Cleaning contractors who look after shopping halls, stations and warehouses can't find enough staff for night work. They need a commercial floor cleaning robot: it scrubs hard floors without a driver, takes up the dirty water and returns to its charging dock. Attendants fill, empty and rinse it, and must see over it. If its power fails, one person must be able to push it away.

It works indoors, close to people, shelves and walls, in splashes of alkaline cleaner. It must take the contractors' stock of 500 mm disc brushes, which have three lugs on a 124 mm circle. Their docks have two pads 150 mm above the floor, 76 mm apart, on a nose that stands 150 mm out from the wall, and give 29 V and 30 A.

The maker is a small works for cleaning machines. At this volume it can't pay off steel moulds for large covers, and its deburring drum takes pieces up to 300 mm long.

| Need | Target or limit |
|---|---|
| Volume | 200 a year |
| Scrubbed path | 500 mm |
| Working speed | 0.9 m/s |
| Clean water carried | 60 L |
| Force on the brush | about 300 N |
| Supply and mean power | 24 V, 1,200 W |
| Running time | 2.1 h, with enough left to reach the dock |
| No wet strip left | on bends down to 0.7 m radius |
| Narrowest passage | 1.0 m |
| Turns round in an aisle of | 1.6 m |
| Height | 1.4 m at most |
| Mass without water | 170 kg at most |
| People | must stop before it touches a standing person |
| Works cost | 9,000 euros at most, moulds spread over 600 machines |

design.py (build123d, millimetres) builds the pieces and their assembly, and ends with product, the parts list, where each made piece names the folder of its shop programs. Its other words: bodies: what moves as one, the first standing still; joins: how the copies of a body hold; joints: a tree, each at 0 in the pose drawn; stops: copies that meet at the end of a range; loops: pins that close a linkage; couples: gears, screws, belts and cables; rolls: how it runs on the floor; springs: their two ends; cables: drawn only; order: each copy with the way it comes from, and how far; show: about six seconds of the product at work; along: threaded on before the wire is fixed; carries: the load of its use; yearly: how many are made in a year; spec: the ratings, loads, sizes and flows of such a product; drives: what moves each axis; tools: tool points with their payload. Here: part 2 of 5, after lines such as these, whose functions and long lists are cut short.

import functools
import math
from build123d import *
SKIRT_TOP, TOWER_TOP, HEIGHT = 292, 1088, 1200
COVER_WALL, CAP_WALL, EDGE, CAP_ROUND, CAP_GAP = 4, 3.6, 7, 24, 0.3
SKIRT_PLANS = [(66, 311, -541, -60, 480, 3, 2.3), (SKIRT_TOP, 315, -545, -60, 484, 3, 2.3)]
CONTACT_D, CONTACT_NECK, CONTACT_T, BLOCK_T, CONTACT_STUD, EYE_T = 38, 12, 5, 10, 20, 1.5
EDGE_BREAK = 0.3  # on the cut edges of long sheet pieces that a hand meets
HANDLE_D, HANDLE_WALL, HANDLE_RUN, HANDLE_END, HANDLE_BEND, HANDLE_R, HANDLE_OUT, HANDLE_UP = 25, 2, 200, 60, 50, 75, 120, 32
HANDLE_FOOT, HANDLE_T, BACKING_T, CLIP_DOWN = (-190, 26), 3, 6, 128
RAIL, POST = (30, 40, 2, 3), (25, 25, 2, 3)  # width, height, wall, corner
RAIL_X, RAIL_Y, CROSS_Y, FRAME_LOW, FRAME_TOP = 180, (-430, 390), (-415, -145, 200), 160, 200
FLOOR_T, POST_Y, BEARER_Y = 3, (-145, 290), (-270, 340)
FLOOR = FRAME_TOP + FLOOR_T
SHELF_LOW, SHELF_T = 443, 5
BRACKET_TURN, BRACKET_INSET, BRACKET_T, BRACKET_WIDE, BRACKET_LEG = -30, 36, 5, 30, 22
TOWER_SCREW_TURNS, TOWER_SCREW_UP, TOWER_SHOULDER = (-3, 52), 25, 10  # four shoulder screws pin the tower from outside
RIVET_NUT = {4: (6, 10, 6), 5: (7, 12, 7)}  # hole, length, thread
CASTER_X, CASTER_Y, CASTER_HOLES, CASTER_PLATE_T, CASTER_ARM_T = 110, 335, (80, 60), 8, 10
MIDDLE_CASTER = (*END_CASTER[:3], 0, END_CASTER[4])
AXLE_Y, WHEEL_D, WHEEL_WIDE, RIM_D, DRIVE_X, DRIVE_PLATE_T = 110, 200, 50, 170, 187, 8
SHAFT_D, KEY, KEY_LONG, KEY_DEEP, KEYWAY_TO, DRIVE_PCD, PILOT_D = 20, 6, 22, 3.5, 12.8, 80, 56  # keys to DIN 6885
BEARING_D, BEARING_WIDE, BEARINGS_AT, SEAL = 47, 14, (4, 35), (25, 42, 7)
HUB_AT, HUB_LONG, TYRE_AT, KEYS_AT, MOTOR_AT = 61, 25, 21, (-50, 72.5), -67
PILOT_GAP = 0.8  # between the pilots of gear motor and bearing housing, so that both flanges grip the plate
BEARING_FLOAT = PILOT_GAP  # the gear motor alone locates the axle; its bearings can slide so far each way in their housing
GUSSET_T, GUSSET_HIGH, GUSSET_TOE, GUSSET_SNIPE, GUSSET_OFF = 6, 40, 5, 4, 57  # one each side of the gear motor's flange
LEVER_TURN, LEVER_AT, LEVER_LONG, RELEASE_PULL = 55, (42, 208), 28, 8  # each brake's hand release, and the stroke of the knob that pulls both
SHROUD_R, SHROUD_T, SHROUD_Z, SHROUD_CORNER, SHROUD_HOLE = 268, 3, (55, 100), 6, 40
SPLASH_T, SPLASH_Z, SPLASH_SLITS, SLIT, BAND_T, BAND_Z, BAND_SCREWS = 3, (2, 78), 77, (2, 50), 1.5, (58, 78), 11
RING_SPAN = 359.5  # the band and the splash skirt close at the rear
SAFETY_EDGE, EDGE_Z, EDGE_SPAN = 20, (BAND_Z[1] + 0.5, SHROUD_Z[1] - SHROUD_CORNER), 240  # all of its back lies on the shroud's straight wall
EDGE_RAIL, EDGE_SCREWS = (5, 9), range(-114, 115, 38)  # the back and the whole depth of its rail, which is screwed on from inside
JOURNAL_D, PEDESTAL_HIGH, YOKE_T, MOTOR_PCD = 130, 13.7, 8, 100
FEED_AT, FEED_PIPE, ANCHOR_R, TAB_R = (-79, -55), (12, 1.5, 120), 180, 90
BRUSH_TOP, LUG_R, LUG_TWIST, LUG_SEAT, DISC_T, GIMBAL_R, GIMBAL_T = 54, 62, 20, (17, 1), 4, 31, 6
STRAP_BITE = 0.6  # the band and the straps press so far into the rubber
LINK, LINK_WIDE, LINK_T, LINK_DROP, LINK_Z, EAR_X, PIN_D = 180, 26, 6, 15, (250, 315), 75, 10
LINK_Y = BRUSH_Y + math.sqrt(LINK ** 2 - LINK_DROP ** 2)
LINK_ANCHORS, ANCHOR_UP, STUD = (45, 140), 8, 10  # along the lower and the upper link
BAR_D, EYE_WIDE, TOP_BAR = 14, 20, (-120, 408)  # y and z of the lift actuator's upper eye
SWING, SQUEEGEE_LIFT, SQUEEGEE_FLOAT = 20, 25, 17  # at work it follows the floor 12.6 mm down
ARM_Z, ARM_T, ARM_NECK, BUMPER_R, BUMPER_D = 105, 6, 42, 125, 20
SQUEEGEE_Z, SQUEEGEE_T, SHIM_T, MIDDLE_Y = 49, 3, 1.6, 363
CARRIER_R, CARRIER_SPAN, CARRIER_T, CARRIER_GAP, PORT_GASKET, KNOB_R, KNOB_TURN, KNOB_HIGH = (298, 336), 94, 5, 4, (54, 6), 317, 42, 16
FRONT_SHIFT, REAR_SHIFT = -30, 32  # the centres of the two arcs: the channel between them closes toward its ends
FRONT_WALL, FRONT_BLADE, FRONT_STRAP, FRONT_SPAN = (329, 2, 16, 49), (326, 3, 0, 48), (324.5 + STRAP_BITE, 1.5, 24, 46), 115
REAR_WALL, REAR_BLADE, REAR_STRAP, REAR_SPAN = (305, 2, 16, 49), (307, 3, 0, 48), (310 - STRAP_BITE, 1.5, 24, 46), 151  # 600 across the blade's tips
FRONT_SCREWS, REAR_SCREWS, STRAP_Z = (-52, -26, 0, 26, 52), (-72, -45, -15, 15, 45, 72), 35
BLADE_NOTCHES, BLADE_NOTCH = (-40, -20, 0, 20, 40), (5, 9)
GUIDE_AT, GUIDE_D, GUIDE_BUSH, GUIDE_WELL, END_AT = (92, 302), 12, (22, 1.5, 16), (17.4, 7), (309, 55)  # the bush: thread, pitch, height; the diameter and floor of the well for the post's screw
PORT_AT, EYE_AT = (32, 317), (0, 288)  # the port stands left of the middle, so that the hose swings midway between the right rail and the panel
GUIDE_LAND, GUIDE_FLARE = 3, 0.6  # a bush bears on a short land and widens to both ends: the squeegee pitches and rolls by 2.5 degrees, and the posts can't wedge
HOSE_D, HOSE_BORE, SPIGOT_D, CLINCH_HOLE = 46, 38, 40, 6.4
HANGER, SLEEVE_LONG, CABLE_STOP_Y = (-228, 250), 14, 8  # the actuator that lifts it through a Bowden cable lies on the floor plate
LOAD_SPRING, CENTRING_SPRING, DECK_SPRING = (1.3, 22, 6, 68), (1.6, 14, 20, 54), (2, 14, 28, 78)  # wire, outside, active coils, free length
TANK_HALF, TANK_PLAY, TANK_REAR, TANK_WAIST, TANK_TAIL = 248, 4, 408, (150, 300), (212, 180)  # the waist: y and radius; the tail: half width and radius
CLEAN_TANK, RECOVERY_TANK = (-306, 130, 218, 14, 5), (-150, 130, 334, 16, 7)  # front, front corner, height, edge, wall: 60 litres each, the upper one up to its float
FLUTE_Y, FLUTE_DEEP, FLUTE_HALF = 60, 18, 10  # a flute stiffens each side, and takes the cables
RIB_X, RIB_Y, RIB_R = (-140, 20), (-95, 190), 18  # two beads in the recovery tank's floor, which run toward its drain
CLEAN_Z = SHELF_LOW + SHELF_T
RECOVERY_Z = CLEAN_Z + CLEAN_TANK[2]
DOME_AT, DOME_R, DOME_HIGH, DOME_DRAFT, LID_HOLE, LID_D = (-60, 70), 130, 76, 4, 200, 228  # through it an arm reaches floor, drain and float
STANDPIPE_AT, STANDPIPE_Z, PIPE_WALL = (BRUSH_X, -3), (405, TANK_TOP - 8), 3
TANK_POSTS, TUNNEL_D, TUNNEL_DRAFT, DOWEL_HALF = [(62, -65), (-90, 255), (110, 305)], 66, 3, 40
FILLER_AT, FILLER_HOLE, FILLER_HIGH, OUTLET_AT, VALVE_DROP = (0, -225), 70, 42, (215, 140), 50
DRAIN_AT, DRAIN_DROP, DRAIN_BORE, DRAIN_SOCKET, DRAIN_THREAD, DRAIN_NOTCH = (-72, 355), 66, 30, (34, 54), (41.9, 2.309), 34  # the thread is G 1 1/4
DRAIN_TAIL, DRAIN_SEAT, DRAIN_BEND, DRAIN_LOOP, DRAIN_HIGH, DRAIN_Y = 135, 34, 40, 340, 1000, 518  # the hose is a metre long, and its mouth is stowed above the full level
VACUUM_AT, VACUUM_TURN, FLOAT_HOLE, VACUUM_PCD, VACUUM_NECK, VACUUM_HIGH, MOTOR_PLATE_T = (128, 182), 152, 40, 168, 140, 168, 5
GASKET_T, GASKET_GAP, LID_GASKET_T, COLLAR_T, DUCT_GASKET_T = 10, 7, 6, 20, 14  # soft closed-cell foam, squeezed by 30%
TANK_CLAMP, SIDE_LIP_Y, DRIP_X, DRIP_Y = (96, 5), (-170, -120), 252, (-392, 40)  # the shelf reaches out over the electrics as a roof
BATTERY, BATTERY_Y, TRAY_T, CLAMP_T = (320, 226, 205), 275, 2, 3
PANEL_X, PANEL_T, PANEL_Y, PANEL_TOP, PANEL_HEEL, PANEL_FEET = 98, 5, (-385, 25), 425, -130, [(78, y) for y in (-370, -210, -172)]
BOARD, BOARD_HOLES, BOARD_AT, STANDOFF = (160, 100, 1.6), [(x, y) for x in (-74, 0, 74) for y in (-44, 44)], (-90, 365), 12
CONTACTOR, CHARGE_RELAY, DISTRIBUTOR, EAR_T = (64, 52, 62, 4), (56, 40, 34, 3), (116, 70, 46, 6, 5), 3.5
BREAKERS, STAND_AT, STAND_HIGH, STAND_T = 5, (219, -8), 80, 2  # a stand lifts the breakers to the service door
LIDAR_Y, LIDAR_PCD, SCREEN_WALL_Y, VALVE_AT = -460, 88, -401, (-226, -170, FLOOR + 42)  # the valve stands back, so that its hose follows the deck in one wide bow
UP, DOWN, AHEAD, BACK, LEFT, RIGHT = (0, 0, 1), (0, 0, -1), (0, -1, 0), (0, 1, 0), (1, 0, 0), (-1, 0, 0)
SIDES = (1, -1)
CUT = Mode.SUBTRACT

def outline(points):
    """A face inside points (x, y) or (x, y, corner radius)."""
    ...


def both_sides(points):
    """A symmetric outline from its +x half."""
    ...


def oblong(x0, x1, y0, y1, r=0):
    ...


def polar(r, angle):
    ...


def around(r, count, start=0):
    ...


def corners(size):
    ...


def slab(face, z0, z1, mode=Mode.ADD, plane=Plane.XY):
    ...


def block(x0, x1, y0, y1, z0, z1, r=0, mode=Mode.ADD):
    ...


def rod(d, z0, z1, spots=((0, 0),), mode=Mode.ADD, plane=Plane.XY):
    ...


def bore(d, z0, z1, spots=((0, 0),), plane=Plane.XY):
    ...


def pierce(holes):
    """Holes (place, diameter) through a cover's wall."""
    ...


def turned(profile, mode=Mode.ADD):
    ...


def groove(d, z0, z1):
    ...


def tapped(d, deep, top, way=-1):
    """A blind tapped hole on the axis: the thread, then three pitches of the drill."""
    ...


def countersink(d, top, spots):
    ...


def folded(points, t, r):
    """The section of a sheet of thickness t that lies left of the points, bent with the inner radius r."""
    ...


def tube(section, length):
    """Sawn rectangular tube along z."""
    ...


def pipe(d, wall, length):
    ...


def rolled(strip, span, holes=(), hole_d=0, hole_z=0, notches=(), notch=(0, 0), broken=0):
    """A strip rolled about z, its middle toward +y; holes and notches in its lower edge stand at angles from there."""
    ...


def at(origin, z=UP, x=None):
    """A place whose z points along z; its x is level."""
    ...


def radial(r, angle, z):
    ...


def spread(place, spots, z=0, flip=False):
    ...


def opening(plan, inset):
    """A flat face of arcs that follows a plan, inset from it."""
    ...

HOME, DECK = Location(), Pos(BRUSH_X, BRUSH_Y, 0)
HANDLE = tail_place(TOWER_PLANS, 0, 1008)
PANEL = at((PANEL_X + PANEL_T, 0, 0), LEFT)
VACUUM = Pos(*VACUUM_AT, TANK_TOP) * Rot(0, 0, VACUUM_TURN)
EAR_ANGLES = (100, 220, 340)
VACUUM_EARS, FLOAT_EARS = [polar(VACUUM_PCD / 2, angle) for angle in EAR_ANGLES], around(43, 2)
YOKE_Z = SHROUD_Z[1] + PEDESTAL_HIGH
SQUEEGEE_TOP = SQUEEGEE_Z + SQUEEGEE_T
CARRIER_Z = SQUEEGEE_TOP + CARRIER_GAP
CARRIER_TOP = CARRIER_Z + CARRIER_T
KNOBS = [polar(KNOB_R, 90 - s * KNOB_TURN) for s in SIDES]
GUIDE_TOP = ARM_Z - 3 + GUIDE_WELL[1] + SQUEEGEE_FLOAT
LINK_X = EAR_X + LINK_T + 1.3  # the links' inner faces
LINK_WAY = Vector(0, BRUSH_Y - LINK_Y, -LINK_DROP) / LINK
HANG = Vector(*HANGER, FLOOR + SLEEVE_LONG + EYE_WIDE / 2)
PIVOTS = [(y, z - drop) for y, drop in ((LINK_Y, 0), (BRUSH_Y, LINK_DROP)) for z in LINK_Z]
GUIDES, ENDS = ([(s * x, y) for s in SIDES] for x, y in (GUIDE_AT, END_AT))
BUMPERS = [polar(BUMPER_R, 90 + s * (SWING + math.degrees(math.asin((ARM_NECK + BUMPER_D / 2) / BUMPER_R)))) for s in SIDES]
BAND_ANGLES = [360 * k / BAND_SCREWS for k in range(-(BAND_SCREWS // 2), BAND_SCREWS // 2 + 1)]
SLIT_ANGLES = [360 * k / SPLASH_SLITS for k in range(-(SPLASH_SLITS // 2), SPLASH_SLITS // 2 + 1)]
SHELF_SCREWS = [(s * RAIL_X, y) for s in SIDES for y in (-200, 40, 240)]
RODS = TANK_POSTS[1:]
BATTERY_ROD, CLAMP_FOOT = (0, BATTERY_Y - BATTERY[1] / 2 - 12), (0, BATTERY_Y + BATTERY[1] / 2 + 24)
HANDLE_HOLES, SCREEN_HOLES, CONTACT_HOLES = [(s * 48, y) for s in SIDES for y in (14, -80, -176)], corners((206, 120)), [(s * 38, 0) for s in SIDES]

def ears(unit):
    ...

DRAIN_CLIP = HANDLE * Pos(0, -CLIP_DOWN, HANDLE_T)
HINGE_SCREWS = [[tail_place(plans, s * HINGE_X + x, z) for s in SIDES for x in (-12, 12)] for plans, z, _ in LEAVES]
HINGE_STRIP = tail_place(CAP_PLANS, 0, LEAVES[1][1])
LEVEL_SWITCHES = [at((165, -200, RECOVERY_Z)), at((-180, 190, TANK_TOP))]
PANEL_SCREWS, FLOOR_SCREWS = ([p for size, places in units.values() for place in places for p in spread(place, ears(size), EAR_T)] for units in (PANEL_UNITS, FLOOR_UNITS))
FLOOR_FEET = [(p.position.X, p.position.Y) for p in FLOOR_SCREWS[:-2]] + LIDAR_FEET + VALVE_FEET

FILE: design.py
def make_handle():
    """Its straight part lies along x; the ends turn toward -z."""
    corner = HANDLE_RUN / 2 + HANDLE_R * math.tan(math.radians(HANDLE_BEND / 2))
    dx, dz = polar(corner - HANDLE_RUN / 2 + HANDLE_END, HANDLE_BEND)
    with BuildPart() as part:
        with BuildLine() as path:
            FilletPolyline((-corner - dx, 0, -dz), (-corner, 0, 0), (corner, 0, 0), (corner + dx, 0, -dz), radius=HANDLE_R)
        with BuildSketch(Plane(HANDLE_ENDS[1])):
            Circle(HANDLE_D / 2)
            Circle(HANDLE_D / 2 - HANDLE_WALL, mode=CUT)
        sweep(path=path.wire())
    return part.part


HANDLE_ENDS = [Pos(s * HANDLE_RUN / 2, 0, -HANDLE_R) * Rot(0, s * HANDLE_BEND, 0) * Pos(s * HANDLE_END, 0, HANDLE_R) * Rot(0, s * 90, 0) for s in SIDES]


def make_handle_bracket():
    low, high = HANDLE_FOOT
    with BuildPart() as part:
        slab(folded([(-66, HANDLE_OUT), (-66, 0), (66, 0), (66, HANDLE_OUT)], HANDLE_T, 4), -60, -low, plane=Plane.XZ)
        slab(outline([(low, -1), (high, -1), (high, 20), (HANDLE_UP + 19, HANDLE_OUT - 15), (HANDLE_UP + 19, HANDLE_OUT), (HANDLE_UP - 19, HANDLE_OUT), (low, 20, 10)]), -70, 70, Mode.INTERSECT, Plane.YZ)
        bore(HANDLE_D + 0.1, -70, 70, [(HANDLE_UP, HANDLE_OUT)], Plane.YZ)
        for y0, y1 in ((-95, 5), (-175, -150)):
            block(-30, 30, y0, y1, 0, HANDLE_T, 10, CUT)
        bore(6.6, 0, HANDLE_T, HANDLE_HOLES)
        bore(5.5, 0, HANDLE_T, [(0, -CLIP_DOWN)])
    return part.part


def make_backing_plate():  # spreads the handle's and the hinges' loads over the tower's wall
    with BuildPart() as part:
        block(-85, 85, HANDLE_FOOT[0] - 6, 66, 0, BACKING_T, 6)
        bore(6, 0, BACKING_T, HANDLE_HOLES)
        bore(5, 0, BACKING_T, [tuple((HANDLE.inverse() * p).position)[:2] for p in [*HINGE_SCREWS[0], DRAIN_CLIP]])
    return part.part


def make_hinge_strip():  # does the same in the cap
    with BuildPart() as part:
        block(-85, 85, -20, 20, 0, BACKING_T, 6)
        bore(5, 0, BACKING_T, [tuple((HINGE_STRIP.inverse() * p).position)[:2] for p in HINGE_SCREWS[1]])
    return part.part


def make_contact_block():
    with BuildPart() as part:
        block(-66, 66, -26, 26, 0, BLOCK_T, 8)
        bore(CONTACT_NECK, 0, BLOCK_T, CONTACT_HOLES)
    return part.part


CONTACT_PROFILE = [(0, -COVER_WALL - CONTACT_STUD), (4, -COVER_WALL - CONTACT_STUD, 0.8), (4, -COVER_WALL), (CONTACT_NECK / 2 + 0.02, -COVER_WALL, 0.4), (CONTACT_NECK / 2 + 0.02, BLOCK_T),
                   (CONTACT_D / 2, BLOCK_T), (CONTACT_D / 2, BLOCK_T + CONTACT_T, 1.5), (0, BLOCK_T + CONTACT_T)]


def make_contact():  # pad and stud are one piece. Washer, nuts and cable eye are drawn against its shoulder, so no plastic lies in the joint
    with BuildPart() as part:
        turned(CONTACT_PROFILE)
    return part.part


# ================================================================ frame
CROSS_LONG, POST_LONG = 2 * RAIL_X - RAIL[0], SHELF_LOW - POST[1] - FRAME_TOP
POSTS = [(s * RAIL_X, y) for s in SIDES for y in POST_Y]


def make_rail():
    return tube(RAIL, RAIL_Y[1] - RAIL_Y[0])


def make_cross_member():
    return tube(RAIL, CROSS_LONG)


def make_post():
    return tube(POST, POST_LONG)


BEARER_HOLES = [BEARER_Y[1] - y for x, y in SHELF_SCREWS if x > 0]


def make_bearer():
    with BuildPart() as part:
        add(tube(POST, BEARER_Y[1] - BEARER_Y[0]))
        bore(RIVET_NUT[5][0], -POST[1], 0, [(0, z) for z in BEARER_HOLES], Plane.XZ)
    return part.part


def make_floor_plate():
    with BuildPart() as part:
        slab(opening(SKIRT_PLANS[0], 27), 0, FLOOR_T)
        slab(outline([(-152, -396, 15), (48, -396, 15), (48, -124, 8), (104, -124, 8), (104, 35, 15), (-163, 35, 15), (-163, -102, 8), (-152, -113, 8)]), 0, FLOOR_T, CUT)  # deck lift and hoses
        for x, y in POSTS:  # they pass through, and stand on the rails
            block(x - 13, x + 13, y - 13, y + 13, 0, FLOOR_T, 2, CUT)
        block(-135, 135, 225, 365, 0, FLOOR_T, 15, CUT)  # under the battery
        for s in SIDES:
            block(*sorted((s * 200, s * 330)), AXLE_Y - 65, AXLE_Y + 65, 0, FLOOR_T, 10, CUT)  # wheel
            block(*sorted((s * 70, s * 163)), AXLE_Y - 44, AXLE_Y + 44, 0, FLOOR_T, 30, CUT)  # wheel motor
            block(*sorted((s * 46, s * 125)), *sorted((AXLE_Y + s * 8, AXLE_Y + s * 52)), 0, FLOOR_T, 8, CUT)  # its brake's lever
        block(-245, -205, VALVE_AT[1] + 50, -15, 0, FLOOR_T, 15, CUT)  # behind the valve the right side carries nothing, and drains
        bore(RIVET_NUT[4][0], 0, FLOOR_T, FLOOR_FEET)
        bore(RIVET_NUT[5][0], 0, FLOOR_T, [*PANEL_FEET, CLAMP_FOOT])
        bore(6.6, 0, FLOOR_T, [BATTERY_ROD])
        bore(9, 0, FLOOR_T, [HANGER])
    return part.part


def make_drive_plate():
    with BuildPart() as part:
        slab(outline(both_sides([(50, -56, 40), (70, FRAME_LOW - WHEEL_D / 2)])), 0, DRIVE_PLATE_T)
        bore(PILOT_D, 0, DRIVE_PLATE_T)
        bore(9, 0, DRIVE_PLATE_T, around(DRIVE_PCD / 2, 4, 45))
    return part.part


def make_drive_gusset():
    """Leads the wheel's tilting moment from the drive plate to the rail's inner wall; x runs inward, y is the height. The snipe clears the plate's weld."""
    reach = DRIVE_X - (RAIL_X - RAIL[0] / 2 + RAIL[2])
    with BuildPart() as part:
        slab(outline([(0, -GUSSET_SNIPE), (0, -GUSSET_HIGH), (GUSSET_TOE, -GUSSET_HIGH), (reach, -GUSSET_TOE), (reach, 0), (GUSSET_SNIPE, 0)]), 0, GUSSET_T)
    return part.part


def make_caster_plate():
    with BuildPart() as part:
        block(-RAIL_X - 8, RAIL_X + 8, -50, 50, 0, CASTER_PLATE_T, 8)
        bore(8, 0, CASTER_PLATE_T, [(s * CASTER_X + x, y) for s in SIDES for x, y in corners(CASTER_HOLES)])
        block(-54, 54, -26, 26, 0, CASTER_PLATE_T, 20, CUT)
        bore(40, 0, CASTER_PLATE_T, [(s * CASTER_X, 0) for s in SIDES])
    return part.part


def make_caster_arm():
    with BuildPart() as part:
        slab(outline([(-150, -28, 8), (28, -28, 27), (28, 28, 27), (-150, 28, 8)]), 0, CASTER_ARM_T)
        bore(12.5, 0, CASTER_ARM_T)
    return part.part


def make_link_post():
    """Carries the deck's links, and straddles the middle cross member; x runs backward, y is the height."""
    top, half = TOP_BAR[1] + 18, RAIL[0] / 2 + 0.4
    with BuildPart() as part:
        slab(outline([(-178, FRAME_LOW + 6, 4), (-104, FRAME_LOW + 6, 12), (-104, top, 12), (-144, top, 12), (-178, FLOOR)]), 0, LINK_T)
        block(CROSS_Y[1] - half, CROSS_Y[1] + half, FRAME_LOW, FRAME_TOP, 0, LINK_T, mode=CUT)
        bore(PIN_D, 0, LINK_T, PIVOTS[:2])
        bore(9, 0, LINK_T, [TOP_BAR])
    return part.part


def make_cable_stop():
    with BuildPart() as part:
        slab(outline(both_sides([(20, FLOOR - HANG.Z), (10, 10, 8)])), 0, LINK_T)
        bore(6, 0, LINK_T)
    return part.part


def make_skirt_bracket():
    with BuildPart() as part:
        slab(folded([(10, 0), (-BRACKET_LEG, 0), (-BRACKET_LEG, FLOOR - SKIRT_TOP + COVER_WALL)], BRACKET_T, 5), -BRACKET_WIDE / 2, BRACKET_WIDE / 2, plane=Plane.XZ)
        bore(6, -BRACKET_T, 0)
    return part.part


def make_tower_bracket():
    """A skirt screw draws it down on its sleeve, and so holds the skirt; its upright takes a tower screw."""
    with BuildPart() as part:
        slab(folded([(-10, 0), (BRACKET_LEG, 0), (BRACKET_LEG, TOWER_SCREW_UP + 10)], BRACKET_T, 5), -BRACKET_WIDE / 2, BRACKET_WIDE / 2, plane=Plane.XZ)
        bore(6.6, 0, BRACKET_T)
        bore(6, BRACKET_LEG - BRACKET_T, BRACKET_LEG, [(0, TOWER_SCREW_UP)], Plane.YZ)
    return part.part


def make_breaker_stand():
    """Its top is z = 0; its one leg stands outboard, ahead of the wheel."""
    half = DISTRIBUTOR[0] / 2 + 16
    with BuildPart() as part:
        slab(folded([(26, -STAND_HIGH), (26, 0), (-20, 0)], STAND_T, 2), -half, half, plane=Plane.YZ)
        slab(outline(both_sides([(48, -STAND_HIGH), (half, -20), (half, 0)])), -30, 30, Mode.INTERSECT, Plane.XZ)
        bore(RIVET_NUT[4][0], -STAND_T, 0, ears(DISTRIBUTOR))
    return part.part


def make_lidar_screen():
    """Keeps splashes from the brush bay off the lidar, and light out of the slot."""
    with BuildPart() as part:
        slab(outline(both_sides([(232, 0), (232, 78, 10)])), 0, 2)
    return part.part


def make_battery_tray():
    """Open to the rear."""
    x, y = BATTERY[0] / 2 + TRAY_T + 2.5, BATTERY[1] / 2 + TRAY_T + 2.5
    with BuildPart() as part:
        slab(folded([(-x, 22), (-x, 0), (x, 0), (x, 22)], TRAY_T, 2), 8 - y, y - 8, plane=Plane.XZ)
        slab(folded([(-y, 22), (-y, 0), (0, 0)], TRAY_T, 2), 8 - x, x - 8, plane=Plane.YZ)
        block(-130, 130, -90, 88, 0, TRAY_T, 15, CUT)
    return part.part


def make_battery_clamp():
    """Its fork slips under the nut of the rod ahead of the battery; its leg stands behind the battery, and one screw holds its foot."""
    fork, foot, leg, low = BATTERY_ROD[1] - BATTERY_Y, CLAMP_FOOT[1] - BATTERY_Y, BATTERY[1] / 2 + 3, -BATTERY[2] - TRAY_T
    with BuildPart() as part:
        slab(folded([(fork - 12, 0), (leg, 0), (leg, low), (foot + 10, low)], CLAMP_T, 3), -15, 15, plane=Plane.YZ)
        block(-3.3, 3.3, fork - 20, fork + 3.3, 0, CLAMP_T, 3, CUT)
        bore(5.5, low, low + CLAMP_T, [(0, foot)])
    return part.part


def make_shelf():
    """Four lips locate the clean tank. No hole lies over the electrics."""
    front, rear, side = CLEAN_TANK[0] - TANK_PLAY - SHELF_T, TANK_REAR + TANK_PLAY + SHELF_T, TANK_HALF + TANK_PLAY + SHELF_T
    (y0, y1), half, root = SIDE_LIP_Y, RAIL_X + 16, side - 25
    right = [(-50, rear - 35), (-half, 310, 30), (-half, y1 + 40, 20), (-root, y1), (-root, y0), (-half, -235, 30), (-50, front + 35)]
    roof = [(58, front + 35, 3), (58, DRIP_Y[0], 10), (160, DRIP_Y[0], 15), (DRIP_X, -280, 30), (DRIP_X, y0 - 8, 4), (root, y0 - 8, 3), (root, y1 + 8, 3), (DRIP_X, y1 + 8, 4), (DRIP_X, DRIP_Y[1], 10), (half, DRIP_Y[1], 10)]
    with BuildPart() as part:
        slab(folded([(front, 42), (front, 0), (rear, 0), (rear, 42)], SHELF_T, 8), -50, 50, plane=Plane.YZ)
        slab(folded([(-side, 42), (-side, 0), (side, 0), (side, 42)], SHELF_T, 8), -y1, -y0, plane=Plane.XZ)
        slab(outline(right + roof + [(half, 350, 30), (50, rear - 35)]), 0, SHELF_T)
        bore(TUNNEL_D, 0, SHELF_T, [STANDPIPE_AT, TANK_POSTS[0]])
        bore(9, 0, SHELF_T, RODS)
        bore(5.5, 0, SHELF_T, SHELF_SCREWS)
        countersink(5, SHELF_T, SHELF_SCREWS)
    return part.part


def make_panel():
    """Carries the electronics; x runs backward, y is the height."""
    with BuildPart() as part:
        slab(folded([(PANEL_TOP, 0), (FLOOR, 0), (FLOOR, -PANEL_T - 33)], PANEL_T, 8), *PANEL_Y, plane=Plane.YZ)
        block(PANEL_HEEL, PANEL_Y[1] + 20, FLOOR - 20, FLOOR + PANEL_T + 10, -50, 1, 2, CUT)  # the suction hose swings here
        bore(4, -PANEL_T, 0, [tuple((PANEL.inverse() * p).position)[:2] for p in PANEL_SCREWS])
        bore(4.2, -PANEL_T, 0, [(BOARD_AT[0] + x, BOARD_AT[1] + y) for x, y in BOARD_HOLES])
        bore(5.5, -FLOOR - PANEL_T, -FLOOR, [(y, x - PANEL_X - PANEL_T) for x, y in PANEL_FEET], Plane.XZ)
    return part.part


def make_controller_board():
    with BuildPart() as part:
        block(-BOARD[0] / 2, BOARD[0] / 2, -BOARD[1] / 2, BOARD[1] / 2, 0, BOARD[2])
        bore(3.2, 0, BOARD[2], BOARD_HOLES)
    return part.part


# ================================================================ wheel drives
B0, B1 = BEARINGS_AT
SEAT_R, SLIP_R = SHAFT_D / 2 + 0.005, SHAFT_D / 2 - 0.015  # k5 under the bearings, f7 in the hubs
AXLE_START, AXLE_END = -84, HUB_AT + HUB_LONG - 1
AXLE_PROFILE = [(0, AXLE_START), (SLIP_R, AXLE_START, 1), (SLIP_R, B0 - 2), (SEAT_R, B0 - 1), (SEAT_R, B0 + BEARING_WIDE), (13, B0 + BEARING_WIDE, 0.5), (13, B1, 0.5), (SEAT_R, B1),
                (SEAT_R, B1 + BEARING_WIDE - 1), (SLIP_R, B1 + BEARING_WIDE), (SLIP_R, AXLE_END, 1), (0, AXLE_END)]
HOUSING_END = B1 + BEARING_WIDE + 2 + SEAL[2]
BORE_R, BORE_END = BEARING_D / 2, B1 + BEARING_WIDE + BEARING_FLOAT  # H7
HOUSING_PROFILE = [(BORE_R, B0, 0.5), (PILOT_D / 2 - 0.15, B0, 0.5), (PILOT_D / 2 - 0.15, DRIVE_PLATE_T), (50, DRIVE_PLATE_T, 0.5), (50, 18, 0.5), (30, 18), (30, HOUSING_END, 1),
                   (SEAL[1] / 2, HOUSING_END, 0.5), (SEAL[1] / 2, BORE_END), (BORE_R, BORE_END)]
SEAL_SLEEVE_PROFILE = [(SHAFT_D / 2, B1 + BEARING_WIDE, 0.3), (SEAL[0] / 2, B1 + BEARING_WIDE, 0.5), (SEAL[0] / 2, HUB_AT, 0.5), (SHAFT_D / 2, HUB_AT, 0.3)]
WHEEL_PROFILE = [(SHAFT_D / 2, HUB_AT, 0.5), (RIM_D / 2 - 7, HUB_AT), (RIM_D / 2 - 7, TYRE_AT, 1), (RIM_D / 2, TYRE_AT), (RIM_D / 2, TYRE_AT + WHEEL_WIDE), (22, TYRE_AT + WHEEL_WIDE),
                 (22, HUB_AT + HUB_LONG, 1), (SHAFT_D / 2, HUB_AT + HUB_LONG, 0.5)]
WHEEL_HOLES = (24, around(52, 6))


def key_outline():
    with BuildSketch(mode=Mode.PRIVATE) as sketch:
        SlotOverall(KEY_LONG, KEY, rotation=90)
    return sketch.sketch.face()


def make_axle():
    with BuildPart() as part:
        turned(AXLE_PROFILE)
        tapped(8, 20, AXLE_END)
        tapped(8, 20, AXLE_START, 1)
        for z in KEYS_AT:
            slab(Pos(0, z) * key_outline(), SHAFT_D / 2 - KEY_DEEP, SHAFT_D, CUT, Plane.YZ)
    return part.part


def make_bearing_housing():
    with BuildPart() as part:
        turned(HOUSING_PROFILE)
        bore(9, 0, 20, around(DRIVE_PCD / 2, 4, 45))
    return part.part


def make_seal_sleeve():
    with BuildPart() as part:
        turned(SEAL_SLEEVE_PROFILE)
    return part.part


def keyway(z0, z1):
    block(0, KEYWAY_TO, -KEY / 2, KEY / 2, z0, z1, mode=CUT)


def make_wheel_hub():
    with BuildPart() as part:
        turned(WHEEL_PROFILE)
        keyway(HUB_AT, HUB_AT + HUB_LONG)
        bore(WHEEL_HOLES[0], HUB_AT, HUB_AT + HUB_LONG, WHEEL_HOLES[1])
    return part.part


def make_tyre():
    with BuildPart() as part:
        with BuildSketch(Plane.XZ):
            add(outline([(RIM_D / 2, TYRE_AT), (WHEEL_D / 2, TYRE_AT, 6), (WHEEL_D / 2, TYRE_AT + WHEEL_WIDE, 6), (RIM_D / 2, TYRE_AT + WHEEL_WIDE)]))
        revolve(axis=Axis.Z)
    return part.part


def make_end_washer():
    return pipe(32, 11.5, 3)


# ================================================================ brush deck
def make_shroud():
    z0, z1 = SHROUD_Z
    with BuildPart() as part:
        with BuildSketch(Plane.XZ):
            add(folded([(SHROUD_R, z0), (SHROUD_R, z1), (SHROUD_HOLE / 2, z1)], SHROUD_T, SHROUD_CORNER - SHROUD_T))
        revolve(axis=Axis.Z)
        pierce(SHROUD_HOLES)
    return part.part


EDGE_HOLES = [radial(SHROUD_R, 180 + a, sum(EDGE_Z) / 2) for a in EDGE_SCREWS]
SHROUD_HOLES = [*((p, 4.5) for p in EDGE_HOLES), *((p, 9) for p in spread(HOME, around(MOTOR_PCD / 2, 4, 45), SHROUD_Z[1])), (Pos(*FEED_AT, SHROUD_Z[1]), FEED_PIPE[0]),
                *((p, 6.6) for p in spread(HOME, [*BUMPERS, (0, -ANCHOR_R)], SHROUD_Z[1])), *((radial(SHROUD_R, 180 + a, sum(BAND_Z) / 2), 5.5) for a in BAND_ANGLES)]
SPLASH, BAND = (SHROUD_R, SPLASH_T, *SPLASH_Z), (SHROUD_R + SPLASH_T - STRAP_BITE, BAND_T, *BAND_Z)


def make_splash_skirt():
    return rolled(SPLASH, RING_SPAN, BAND_ANGLES, 5.5, sum(BAND_Z) / 2, SLIT_ANGLES, SLIT)


def make_band():
    return rolled(BAND, RING_SPAN, BAND_ANGLES, 5.5, sum(BAND_Z) / 2, broken=EDGE_BREAK)


def make_feed_pipe():
    return pipe(*FEED_PIPE)


PEDESTAL_PROFILE = [(30, 0, 0.5), (75, 0, 0.5), (75, 3, 0.5), (JOURNAL_D / 2 - 0.25, 3), (JOURNAL_D / 2 - 0.25, PEDESTAL_HIGH, 0.5), (30, PEDESTAL_HIGH, 0.5)]
SWING_BUSH_PROFILE = [(JOURNAL_D / 2, 0, 0.6), (75, 0), (75, 2), (67.7, 2), (67.7, 4.7, 0.4), (JOURNAL_D / 2, 4.7, 0.3)]
BRUSH_HUB_PROFILE = [(SHAFT_D / 2, 0, 0.5), (42, 0, 0.5), (42, 10, 0.5), (22, 10), (22, 30, 1), (SHAFT_D / 2, 30, 0.5)]


def make_pedestal():
    with BuildPart() as part:
        turned(PEDESTAL_PROFILE)
        bore(9, 0, PEDESTAL_HIGH, around(MOTOR_PCD / 2, 4, 45))
    return part.part


def make_swing_bush():
    with BuildPart() as part:
        turned(SWING_BUSH_PROFILE)
    return part.part


def make_yoke_base():
    with BuildPart() as part:
        rod(144, 0, YOKE_T)
        block(-EAR_X - 13, EAR_X + 13, -32, 32, 0, YOKE_T, 6)
        bore(60, 0, YOKE_T)
        bore(9, 0, YOKE_T, around(MOTOR_PCD / 2, 4, 45))
    return part.part


def make_yoke_ear():
    top = PIVOTS[3][1] + 16
    with BuildPart() as part:
        slab(outline(both_sides([(26, YOKE_Z + YOKE_T), (16, top, 12)])), 0, LINK_T)
        bore(PIN_D, 0, LINK_T, [(0, z) for _, z in PIVOTS[2:]])
    return part.part


def make_brush_hub():
    with BuildPart() as part:
        turned(BRUSH_HUB_PROFILE)
        keyway(0, 30)
        bore(6, 0, 10, around(GIMBAL_R, 3, 60))
    return part.part


def make_gimbal_disc():  # on it the drive disc rocks by a degree, sliding on three shoulder screws
    with BuildPart() as part:
        rod(84, 0, GIMBAL_T)
        bore(36, 0, GIMBAL_T)
        bore(8, 0, GIMBAL_T, around(GIMBAL_R, 3, 60))
    return part.part


def make_drive_disc():
    """Three keyholes take the brush's lugs. The torque keeps them at the narrow ends; off the floor their heads sink into seats there."""
    with BuildPart() as part:
        with BuildSketch():
            Circle(80)
            Circle(18, mode=CUT)
            for angle in (0, 120, 240):
                SlotArc(Edge.make_circle(LUG_R, start_angle=angle, end_angle=angle + LUG_TWIST), 10.4, mode=CUT)
            with Locations(*around(LUG_R, 3, LUG_TWIST)):
                Circle(9, mode=CUT)
        extrude(amount=DISC_T)
        bore(8.4, 0, DISC_T, around(GIMBAL_R, 3, 60))
        bore(LUG_SEAT[0], DISC_T - LUG_SEAT[1], DISC_T, around(LUG_R, 3))
    return part.part


def link(lower):
    with BuildPart() as part:
        with BuildSketch():
            with Locations((LINK / 2, 0)):
                SlotCenterToCenter(LINK, LINK_WIDE)
        extrude(amount=LINK_T)
        bore(PIN_D + 2, 0, LINK_T, [(0, 0), (LINK, 0)])
        bore(6, 0, LINK_T, [(LINK_ANCHORS[0 if lower else 1], 0)])
        if lower:
            bore(9, 0, LINK_T, [(LINK / 2, 0)])
    return part.part


def make_lower_link():
    return link(True)


def make_upper_link():
    return link(False)


PIN_PLAY = 0.2
PIN_GRIP = LINK_X + LINK_T - EAR_X + 2 * PIN_PLAY
PIN_PROFILE = [(0, -PIN_GRIP - 3.5), (PIN_D / 2 - 0.03, -PIN_GRIP - 3.5, 0.8), (PIN_D / 2 - 0.03, 0), (7.5, 0), (7.5, 3, 0.5), (0, 3)]
PIN_GROOVE = (8, -PIN_GRIP - 1.1, -PIN_GRIP)
BAR_GROOVES = [(12, *sorted((s * (EYE_WIDE / 2 + 0.2), s * (EYE_WIDE / 2 + 1.7)))) for s in SIDES]


def make_link_pin():
    with BuildPart() as part:
        turned(PIN_PROFILE)
        groove(*PIN_GROOVE)
    return part.part


def bar_profile(half):
    return [(0, -half), (BAR_D / 2, -half, 0.5), (BAR_D / 2, half, 0.5), (0, half)]


def bar(half):
    with BuildPart() as part:
        turned(bar_profile(half))
        for s in SIDES:
            tapped(8, 14, s * half, -s)
        for size in BAR_GROOVES:
            groove(*size)
    return part.part


def make_lift_bar():
    return bar(LINK_X)


def make_top_bar():
    return bar(EAR_X)


SLEEVE_PROFILE = [(4.25, 0), (11, 0, 0.5), (11, SLEEVE_LONG), (BAR_D / 2, SLEEVE_LONG), (BAR_D / 2, SLEEVE_LONG + EYE_WIDE - 0.3, 0.5), (4.25, SLEEVE_LONG + EYE_WIDE - 0.3)]


def make_hanger_sleeve():
    with BuildPart() as part:
        turned(SLEEVE_PROFILE)
    return part.part


# ================================================================ squeegee
def make_swing_arm():
    x, y = GUIDE_AT
    with BuildPart() as part:
        rod(164, 0, ARM_T)
        slab(outline([(8, -TAB_R - 5, 5), (14, -70), (ARM_NECK, 0), (ARM_NECK, 150, 60), (x + 22, y - 18, 30), (x + 22, y + 21, 18), (x - 22, y + 21, 18), (x - 22, 255, 20),
                      (14, 255, 20), (9, EYE_AT[1] + 9, 8), (-9, EYE_AT[1] + 9, 8), (-14, 255, 20), (22 - x, 255, 20), (22 - x, y + 21, 18), (-x - 22, y + 21, 18),
                      (-x - 22, y - 18, 30), (-ARM_NECK, 150, 60), (-ARM_NECK, 0), (-14, -70), (-8, -TAB_R - 5, 5)]), 0, ARM_T)
        bore(136, 0, ARM_T)
        slab(outline(both_sides([(18, 105, 12), (18, 160, 30), (58, 232, 12)])), 0, ARM_T, CUT)
        bore(GUIDE_BUSH[0] + 0.6, 0, ARM_T, GUIDES)  # the bushes find their posts before their nuts are tightened
        bore(6, 0, ARM_T, [EYE_AT])
        bore(5, 0, ARM_T, [(0, -TAB_R + 3)])
    return part.part

def make_squeegee_top(broken=EDGE_BREAK):
    with BuildPart() as part:
        with BuildSketch():
            with Locations((0, REAR_SHIFT)):
                Circle(317)
            Circle(290, mode=CUT)
            add(oblong(-400, 400, END_AT[1], 400), mode=Mode.INTERSECT)
            for s in SIDES:
                add(oblong(*sorted((s * (END_AT[0] - 21), s * (END_AT[0] + 15))), END_AT[1] - 17, END_AT[1] + 17, 14))
            add(oblong(-15, 15, PORT_AT[1], MIDDLE_Y + 15, 14))
        extrude(amount=SQUEEGEE_T)
        if broken:
            chamfer(part.edges().filter_by(Plane.XY), broken)
        bore(SPIGOT_D - 4, 0, SQUEEGEE_T, [PORT_AT])
        bore(8.2, 0, SQUEEGEE_T, [*KNOBS, *ENDS, (0, MIDDLE_Y)])
    return part.part


def make_squeegee_carrier():  # stays on the robot with posts, springs, cable and hose
    with BuildPart() as part:
        with BuildSketch():
            SlotArc(Edge.make_circle(sum(CARRIER_R) / 2, start_angle=90 - CARRIER_SPAN / 2, end_angle=90 + CARRIER_SPAN / 2), CARRIER_R[1] - CARRIER_R[0])
            with Locations(PORT_AT):
                Circle(PORT_GASKET[0] / 2 + 1)
            add(oblong(-12, 12, EYE_AT[1] - 8, PORT_AT[1], 8))
            with Locations(*[(x, y + 25) for x, y in KNOBS]):
                SlotCenterToCenter(50, 8.6, rotation=90, mode=CUT)
        extrude(amount=CARRIER_T)
        bore(SPIGOT_D - 4, 0, CARRIER_T, [PORT_AT])
        bore(8.2, 0, CARRIER_T, GUIDES)
        bore(6, 0, CARRIER_T, [EYE_AT])
    return part.part


def make_port_gasket():
    return pipe(PORT_GASKET[0], (PORT_GASKET[0] - SPIGOT_D + 4) / 2, PORT_GASKET[1])


def make_front_wall():
    return rolled(FRONT_WALL, FRONT_SPAN, FRONT_SCREWS, CLINCH_HOLE, STRAP_Z, broken=EDGE_BREAK)


def make_front_blade():  # the notches let water into the suction channel
    return rolled(FRONT_BLADE, FRONT_SPAN, FRONT_SCREWS, 5.5, STRAP_Z, BLADE_NOTCHES, BLADE_NOTCH)


def make_front_strap():
    return rolled(FRONT_STRAP, FRONT_SPAN, FRONT_SCREWS, 5.5, STRAP_Z, broken=EDGE_BREAK)


def make_rear_wall():
    return rolled(REAR_WALL, REAR_SPAN, REAR_SCREWS, CLINCH_HOLE, STRAP_Z, broken=EDGE_BREAK)


def make_rear_blade():
    return rolled(REAR_BLADE, REAR_SPAN, REAR_SCREWS, 5.5, STRAP_Z)


def make_rear_strap():
    return rolled(REAR_STRAP, REAR_SPAN, REAR_SCREWS, 5.5, STRAP_Z, broken=EDGE_BREAK)


PORT = (SPIGOT_D, 2, 34)
POST_STOP = CARRIER_TOP + 3
BUSH_LOW = POST_STOP + SQUEEGEE_LIFT - (ARM_Z - 3)
GUIDE_PROFILE = [(0, CARRIER_Z), (4, CARRIER_Z, 0.5), (4, CARRIER_TOP), (8, CARRIER_TOP), (8, POST_STOP, 0.5), (GUIDE_D / 2 - 0.1, POST_STOP), (GUIDE_D / 2 - 0.1, GUIDE_TOP, 1), (0, GUIDE_TOP)]
GUIDE_BUSH_PROFILE = [(GUIDE_D / 2 + GUIDE_FLARE, BUSH_LOW), (8.5, BUSH_LOW, 0.5), (8.5, 0), (14, 0, 0.5), (14, 3, 0.5), (GUIDE_BUSH[0] / 2, 3),
                      (GUIDE_BUSH[0] / 2, GUIDE_BUSH[2], 1), (GUIDE_WELL[0] / 2, GUIDE_BUSH[2], 0.5), (GUIDE_WELL[0] / 2, GUIDE_WELL[1]), (GUIDE_D / 2 + GUIDE_FLARE / 2, GUIDE_WELL[1]),
                      (GUIDE_D / 2, GUIDE_LAND), (GUIDE_D / 2, 0)]
GUIDE_RELIEF = (GUIDE_BUSH[0] - 2.4, 3, 5.5)
STUD_TOP = CARRIER_TOP + 12
STUD_PROFILE = [(0, SQUEEGEE_Z), (4, SQUEEGEE_Z, 0.5), (4, SQUEEGEE_TOP), (9, SQUEEGEE_TOP), (9, CARRIER_Z, 0.8), (4, CARRIER_Z), (4, STUD_TOP, 0.8), (0, STUD_TOP)]
ROLLER_PROFILE = [(7, 0, 0.5), (24, 0, 3), (24, 19, 3), (7, 19, 0.5)]
ROLLER_PIN_PROFILE = [(0, 0), (6.95, 0, 0.5), (6.95, 19.6), (11, 19.6), (11, 26, 1), (0, 26)]
ROLLER_PIN_FLATS = (19, 21.5)


def make_squeegee_stud():  # its collar sets the squeeze of the port's gasket
    with BuildPart() as part:
        turned(STUD_PROFILE)
    return part.part


def make_hose_port():  # for a 38 mm hose cuff
    return pipe(*PORT)


def make_guide_post():
    with BuildPart() as part:
        turned(GUIDE_PROFILE)
        tapped(4, 12, GUIDE_TOP)
    return part.part


def make_guide_bush():
    with BuildPart() as part:
        turned(GUIDE_BUSH_PROFILE)
        groove(*GUIDE_RELIEF)
    return part.part


def make_roller():
    with BuildPart() as part:
        turned(ROLLER_PROFILE)
    return part.part


def make_roller_pin():
    """A long cap nut on the end caster's stem; the wall roller turns on it."""
    across, low = ROLLER_PIN_FLATS
    with BuildPart() as part:
        turned(ROLLER_PIN_PROFILE)
        tapped(8, 16, 0, 1)
        for s in SIDES:
            block(-12, 12, *sorted((s * across / 2, s * 12)), low, 31, mode=CUT)
    return part.part


LOAD_SPRING_LONG, CENTRING_SPRING_LONG = ARM_Z - 3 - CARRIER_TOP, ANCHOR_R - TAB_R - 8
HOOKS = [Vector(0, LINK_Y, z) + LINK_WAY * along for z, along in zip(LINK_Z, LINK_ANCHORS)]
DECK_SPRING_LONG = round((HOOKS[1] - HOOKS[0]).length - 6, 1)


def make_load_spring():
    return pipe(LOAD_SPRING[1], LOAD_SPRING[0], LOAD_SPRING_LONG)


def make_centring_spring():
    return pipe(CENTRING_SPRING[1], CENTRING_SPRING[0], CENTRING_SPRING_LONG)


def make_deck_spring():
    return pipe(DECK_SPRING[1], DECK_SPRING[0], DECK_SPRING_LONG)


# ================================================================ tanks
def tunnel_r(depth):
    """The radius of a post so far from a tank's roof or floor."""
    return TUNNEL_D / 2 - depth * math.tan(math.radians(TUNNEL_DRAFT))


@functools.cache
def tank_body(size, inset):
    front, corner, high, edge, _ = size
    flank, groove_x = FLUTE_HALF + FLUTE_DEEP, TANK_HALF - FLUTE_DEEP
    plan = outline(both_sides([(TANK_HALF, front, corner), (TANK_HALF, FLUTE_Y - flank, 20), (groove_x, FLUTE_Y - FLUTE_HALF, 12), (groove_x, FLUTE_Y + FLUTE_HALF, 12), (TANK_HALF, FLUTE_Y + flank, 20),
                               (TANK_HALF, *TANK_WAIST), (TANK_TAIL[0], TANK_REAR, TANK_TAIL[1])]))
    with BuildPart() as part:
        slab(Face(plan.outer_wire().offset_2d(-inset)) if inset else plan, inset, high - inset)
        fillet(part.edges().filter_by(Plane.XY), edge - inset)
        waist = [(0, 0), (tunnel_r(0) + inset, 0), (tunnel_r(high / 2) + inset, high / 2), (tunnel_r(0) + inset, high), (0, high)]
        for x, y in TANK_POSTS + [STANDPIPE_AT] * (size == CLEAN_TANK):  # the standpipe passes through the clean tank
            revolve(Pos(x, y) * (Plane.XZ * outline(waist)), Axis((x, y, 0), UP), mode=CUT)
            fillet(part.edges(Select.LAST).filter_by(lambda e: e.geom_type == GeomType.CIRCLE and abs(e.arc_center.Z - high / 2) > 1), 10 - inset)
        if size == CLEAN_TANK:  # room for the drain's elbow
            x, y, r = *DRAIN_AT, DRAIN_NOTCH + inset
            with BuildPart(mode=CUT) as notch:
                extrude(Pos(0, 0, high - DRAIN_DROP - r) * oblong(x - r + 2, x + r - 2, y - r + 2, y + 120, r - 3), amount=2 * DRAIN_DROP, taper=-TUNNEL_DRAFT)
                fillet(notch.edges().group_by(Axis.Z)[0], 10 + inset)
            fillet(part.edges(Select.NEW), 8 - inset)
        else:
            slope = math.tan(math.radians(DOME_DRAFT))
            add(Solid.make_cone(*(DOME_R - inset - (z - inset) * slope for z in (0, DOME_HIGH)), DOME_HIGH, Plane((*DOME_AT, high - inset))))
            rings = part.edges().filter_by(lambda e: e.geom_type == GeomType.CIRCLE and e.is_closed and e.radius > LID_HOLE / 2).sort_by(Axis.Z)
            fillet(rings[0], 6 + inset)
            fillet(part.edges().group_by(Axis.Z)[-1], 10 - inset)
            for x in RIB_X:
                with BuildPart(mode=CUT) as bead:
                    slab(oblong(x - RIB_R - inset, x + RIB_R + inset, RIB_Y[0] - inset, RIB_Y[1] + inset, RIB_R + inset - 0.5), -30, RIB_R + inset)
                    fillet(bead.edges().group_by(Axis.Z)[-1], RIB_R + inset - 1)
                fillet(part.edges(Select.NEW), 9 - inset)
    return part.part


CLEAN_HOLES = [(at((*OUTLET_AT, 0), DOWN), 14), (Pos(0, 0, -CLEAN_Z) * LEVEL_SWITCHES[0], 25)]
RECOVERY_HOLES = [(Pos(0, 0, -RECOVERY_Z) * LEVEL_SWITCHES[1], 25), (at((*STANDPIPE_AT, 0), DOWN), SPIGOT_D), (at((*DRAIN_AT, 0), DOWN), DRAIN_BORE),
                  (Pos(0, 0, -RECOVERY_Z) * VACUUM, FLOAT_HOLE), *((p, 5.5) for p in spread(Pos(0, 0, -RECOVERY_Z) * VACUUM, VACUUM_EARS))]


def make_clean_tank():
    with BuildPart() as part:
        add(tank_body(CLEAN_TANK, 0))
        add(tank_body(CLEAN_TANK, CLEAN_TANK[4]), mode=CUT)
        pierce([*CLEAN_HOLES, (Pos(*FILLER_AT, CLEAN_TANK[2]), FILLER_HOLE)])
    return part.part


def make_recovery_tank():
    """The drain lies in its floor, so that nothing stays in."""
    with BuildPart() as part:
        add(tank_body(RECOVERY_TANK, 0))
        add(tank_body(RECOVERY_TANK, RECOVERY_TANK[4]), mode=CUT)
        pierce([*RECOVERY_HOLES, (Pos(*DOME_AT, RECOVERY_TANK[2] + DOME_HIGH), LID_HOLE)])
    return part.part


STANDPIPE = (SPIGOT_D, PIPE_WALL, STANDPIPE_Z[1] - STANDPIPE_Z[0])
DOWEL_PROFILE = [(20, -DOWEL_HALF), (tunnel_r(DOWEL_HALF) - 0.05, -DOWEL_HALF, 1), (tunnel_r(2) - 0.05, -2), (tunnel_r(2) - 0.05, 2), (tunnel_r(DOWEL_HALF) - 1, DOWEL_HALF, 2), (20, DOWEL_HALF)]
DRAIN_COLLAR = DRAIN_TAIL - DRAIN_SEAT
DRAIN_PROFILE = [(DRAIN_BORE / 2, 0), (DRAIN_THREAD[0] / 2, 0, 1.5), (DRAIN_THREAD[0] / 2, DRAIN_COLLAR - 10), (24.5, DRAIN_COLLAR - 10, 0.5), (24.5, DRAIN_COLLAR, 0.5), (SPIGOT_D / 2, DRAIN_COLLAR),
                 (SPIGOT_D / 2, DRAIN_TAIL, 1.5), (DRAIN_BORE / 2, DRAIN_TAIL)]  # for a 38 mm hose
DRAIN_RIBS, DRAIN_FLATS = [(SPIGOT_D - 2.4, DRAIN_COLLAR + z, DRAIN_COLLAR + z + 4) for z in (8, 16, 24)], 46
OUTLET_THREAD = (20.95, 1.814)  # G 1/2
OUTLET_PROFILE = [(4.5, -4), (6.9, -4), (6.9, 0), (15, 0), (15, 4), (OUTLET_THREAD[0] / 2, 4), (OUTLET_THREAD[0] / 2, 30, 1), (4.5, 30)]
TANK_LID_PROFILE = [(0, -12), (LID_HOLE / 2 - 1, -12, 2), (LID_HOLE / 2 - 1, 0), (LID_D / 2 + 2, 0), (LID_D / 2 + 2, 8, 2), (0, 8)]


def make_tank_dowel():
    """Seats in a post of the clean tank, and keeps the upper tank on it."""
    with BuildPart() as part:
        turned(DOWEL_PROFILE)
    return part.part


def make_tank_clamp():
    return pipe(TANK_CLAMP[0], (TANK_CLAMP[0] - 9) / 2, TANK_CLAMP[1])


def make_standpipe():
    return pipe(*STANDPIPE)


def make_drain_spigot():
    """Screws into the elbow through the tower's wall, so that the hose's joint and clamp lie outside."""
    with BuildPart() as part:
        turned(DRAIN_PROFILE)
        for size in DRAIN_RIBS:
            groove(*size)
        for s in SIDES:
            block(-25, 25, *sorted((s * DRAIN_FLATS / 2, s * 25)), DRAIN_COLLAR - 11, DRAIN_COLLAR + 1, mode=CUT)
    return part.part


def make_outlet_spigot():
    with BuildPart() as part:
        turned(OUTLET_PROFILE)
    return part.part


def make_tank_lid():
    with BuildPart() as part:
        turned(TANK_LID_PROFILE)
        tapped(6, 14, TANK_LID_PROFILE[-1][1])
    return part.part


def make_lid_gasket():
    """At rest it carries only the lid; the suction draws the lid down with 200 to 430 N, and squeezes it by a third."""
    return pipe(LID_D, LID_D / 2 - (LID_HOLE / 2 - 1), LID_GASKET_T)


def make_suction_gasket():
    """Sticks under the vacuum motor, which stands on three spacers on the tank's roof, so the squeeze stays when the roof moves."""
    return pipe(136, 12, GASKET_T)


def make_motor_plate():
    """Lies under the roof, keeps it flat beneath the gasket, and carries the float. Its three screws stand up through the roof, where the spacers hold it; the motor goes on over them."""
    with BuildPart() as part:
        rod(140, 0, MOTOR_PLATE_T)
        for angle in EAR_ANGLES:
            slab(Rot(0, 0, angle) * oblong(60, VACUUM_PCD / 2 + 9, -11, 11, 8), 0, MOTOR_PLATE_T)
        bore(FLOAT_HOLE, 0, MOTOR_PLATE_T)
        bore(5, 0, MOTOR_PLATE_T, VACUUM_EARS)
        bore(4, 0, MOTOR_PLATE_T, FLOAT_EARS)
    return part.part


# ================================================================ bought units
def caster_mount(caster, stem):
    with BuildPart() as part:
        if stem:
            rod(stem[0], 0, stem[1])
        else:
            block(-50, 50, -40, 40, -4, 0, 8)
            bore(9, -4, 0, corners(CASTER_HOLES))
        rod(caster[4], -caster_neck(caster), 0)
    return part.part


def caster_neck(caster):
    """The height of the swivel head."""
    return caster[2] - caster[0] - caster[4] / 4  # the tall casters' springs, which keep the drive wheels loaded, lie in there


def caster_fork(caster):
    d, wide, high, trail, race = caster
    top, hub, leg = -caster_neck(caster), d / 2 - high, race / 20
    with BuildPart() as part:
        rod(race, top - race / 8, top)
        for s in SIDES:
            slab(outline([(-race / 4, top - 1), (trail - d / 8, hub - d / 8, d / 12), (trail + d / 8, hub - d / 8, d / 12), (race / 3, top - 1)]), *sorted((s * (wide / 2 + 1), s * (wide / 2 + 1 + leg))), plane=Plane.YZ)
        rod(d / 8, -wide / 2 - 2 - leg, wide / 2 + 2 + leg, [(trail, hub)], plane=Plane.YZ)
    return part.part


def make_middle_caster_fork():
    with BuildPart() as part:
        add([caster_mount(MIDDLE_CASTER, (8, 17)), caster_fork(MIDDLE_CASTER)])
    return part.part


def caster_wheel(caster):
    d, wide, *_ = caster
    with BuildPart() as part:
        with BuildSketch(Plane.XZ):
            add(outline([(d / 16 + 0.05, -wide / 2), (d / 2, -wide / 2, wide / 4), (d / 2, wide / 2, wide / 4), (d / 16 + 0.05, wide / 2)]))
        revolve(axis=Axis.Z)
    return part.part


def caster_axle(caster):
    return at((0, caster[3], caster[0] / 2 - caster[2]), LEFT)


UPRIGHT = Plane((0, 0, MOTOR_AT), LEFT, BACK)  # the wheel motor's axis in the frame of its drive
LEVER = UPRIGHT.location * Rot(0, 0, LEVER_TURN) * Pos(LEVER_AT[0], 0, LEVER_AT[1])


def make_gearmotor():
    with BuildPart() as part:
        rod(PILOT_D - 0.3, 0, B0 - PILOT_GAP)
        rod(100, -14, 0)
        rod(64, -32, -14)
        block(-48, 48, -48, 48, MOTOR_AT - 36, MOTOR_AT + 36, 14)
        rod(66, 48, 62, plane=UPRIGHT)
        rod(80, 62, 190, plane=UPRIGHT)
        bore(32.2, MOTOR_AT - 36, 0)
        bore(42, 0, B0)
        bore(8, -14, 0, around(DRIVE_PCD / 2, 4, 45))
    return part.part


def make_gearmotor_output():
    with BuildPart() as part:
        rod(32, MOTOR_AT - 33, 0)
        bore(SHAFT_D, AXLE_START, 0)
        keyway(AXLE_START, 0)
        bore(9, AXLE_START - 4, AXLE_START)  # the disc that the axle is drawn against
        bore(SHAFT_D, MOTOR_AT - 33, AXLE_START - 4)
    return part.part


def make_brake():
    lever = Plane(LEVER)
    with BuildPart() as part:
        rod(76, 190, 226, plane=UPRIGHT)
        for s in SIDES:
            slab(oblong(-6, 5, *sorted((s * 4.2, s * 7))), -5, 5, plane=lever)
        rod(3, -7, 7, plane=Plane(LEVER * Rot(90, 0, 0)))
        slab(oblong(-6, LEVER_LONG + 6, -5, 5), 15, 18, plane=lever)  # the Bowden cable's sheath stands on it
        bore(2.6, 15, 18, [(LEVER_LONG, 0)], lever)
    return part.part


def make_brake_lever():
    with BuildPart() as part:
        rod(7, -4, 4, plane=Plane.XZ)
        block(0, LEVER_LONG + 5, -4, 4, -2, 2)
        bore(3.1, -4, 4, plane=Plane.XZ)
    return part.part


RELEASE_LONG, RELEASE_CABLES = 34, [(s * 3.5, 0) for s in SIDES]


def make_release_body():  # for a 22.5 mm panel hole
    with BuildPart() as part:
        turned([(0, -RELEASE_LONG), (9.5, -RELEASE_LONG), (9.5, -18), (11, -18), (11, 0), (16, 0), (16, 4, 1), (4.1, 4), (4.1, RELEASE_PULL - 26), (7, RELEASE_PULL - 26), (7, -30), (0, -30)])
        bore(2.6, -RELEASE_LONG, -30, RELEASE_CABLES)
    return part.part


def make_release_knob():  # pulled and turned, it holds both brakes off without any power, and the robot can be pushed
    with BuildPart() as part:
        turned([(0, -30), (6.8, -30), (6.8, -26), (4, -26), (4, 26), (0, 26)])
        block(-26, 26, -7, 7, 24, 36, 6)
    return part.part


def make_encoder():
    with BuildPart() as part:
        rod(54, 226, 248, plane=UPRIGHT)
    return part.part


def make_brush_motor():
    with BuildPart() as part:
        turned([(12.6, -5), (29.9, -5, 0.5), (29.9, 0), (65, 0), (65, 76, 4), (60, 76), (60, 240), (56, 240), (56, 270, 8), (0, 270), (0, 40), (12.6, 40)])
        bore(8, 0, 19, around(MOTOR_PCD / 2, 4, 45))
    return part.part


def make_brush_shaft():
    """In the frame of the brush's hub."""
    with BuildPart() as part:
        turned([(0, 1), (SLIP_R, 1, 1), (SLIP_R, 30), (12.5, 30), (12.5, 95), (0, 95)])
        block(6, 12.5, -KEY / 2, KEY / 2, 4, 27)
        tapped(8, 20, 1, 1)
    return part.part
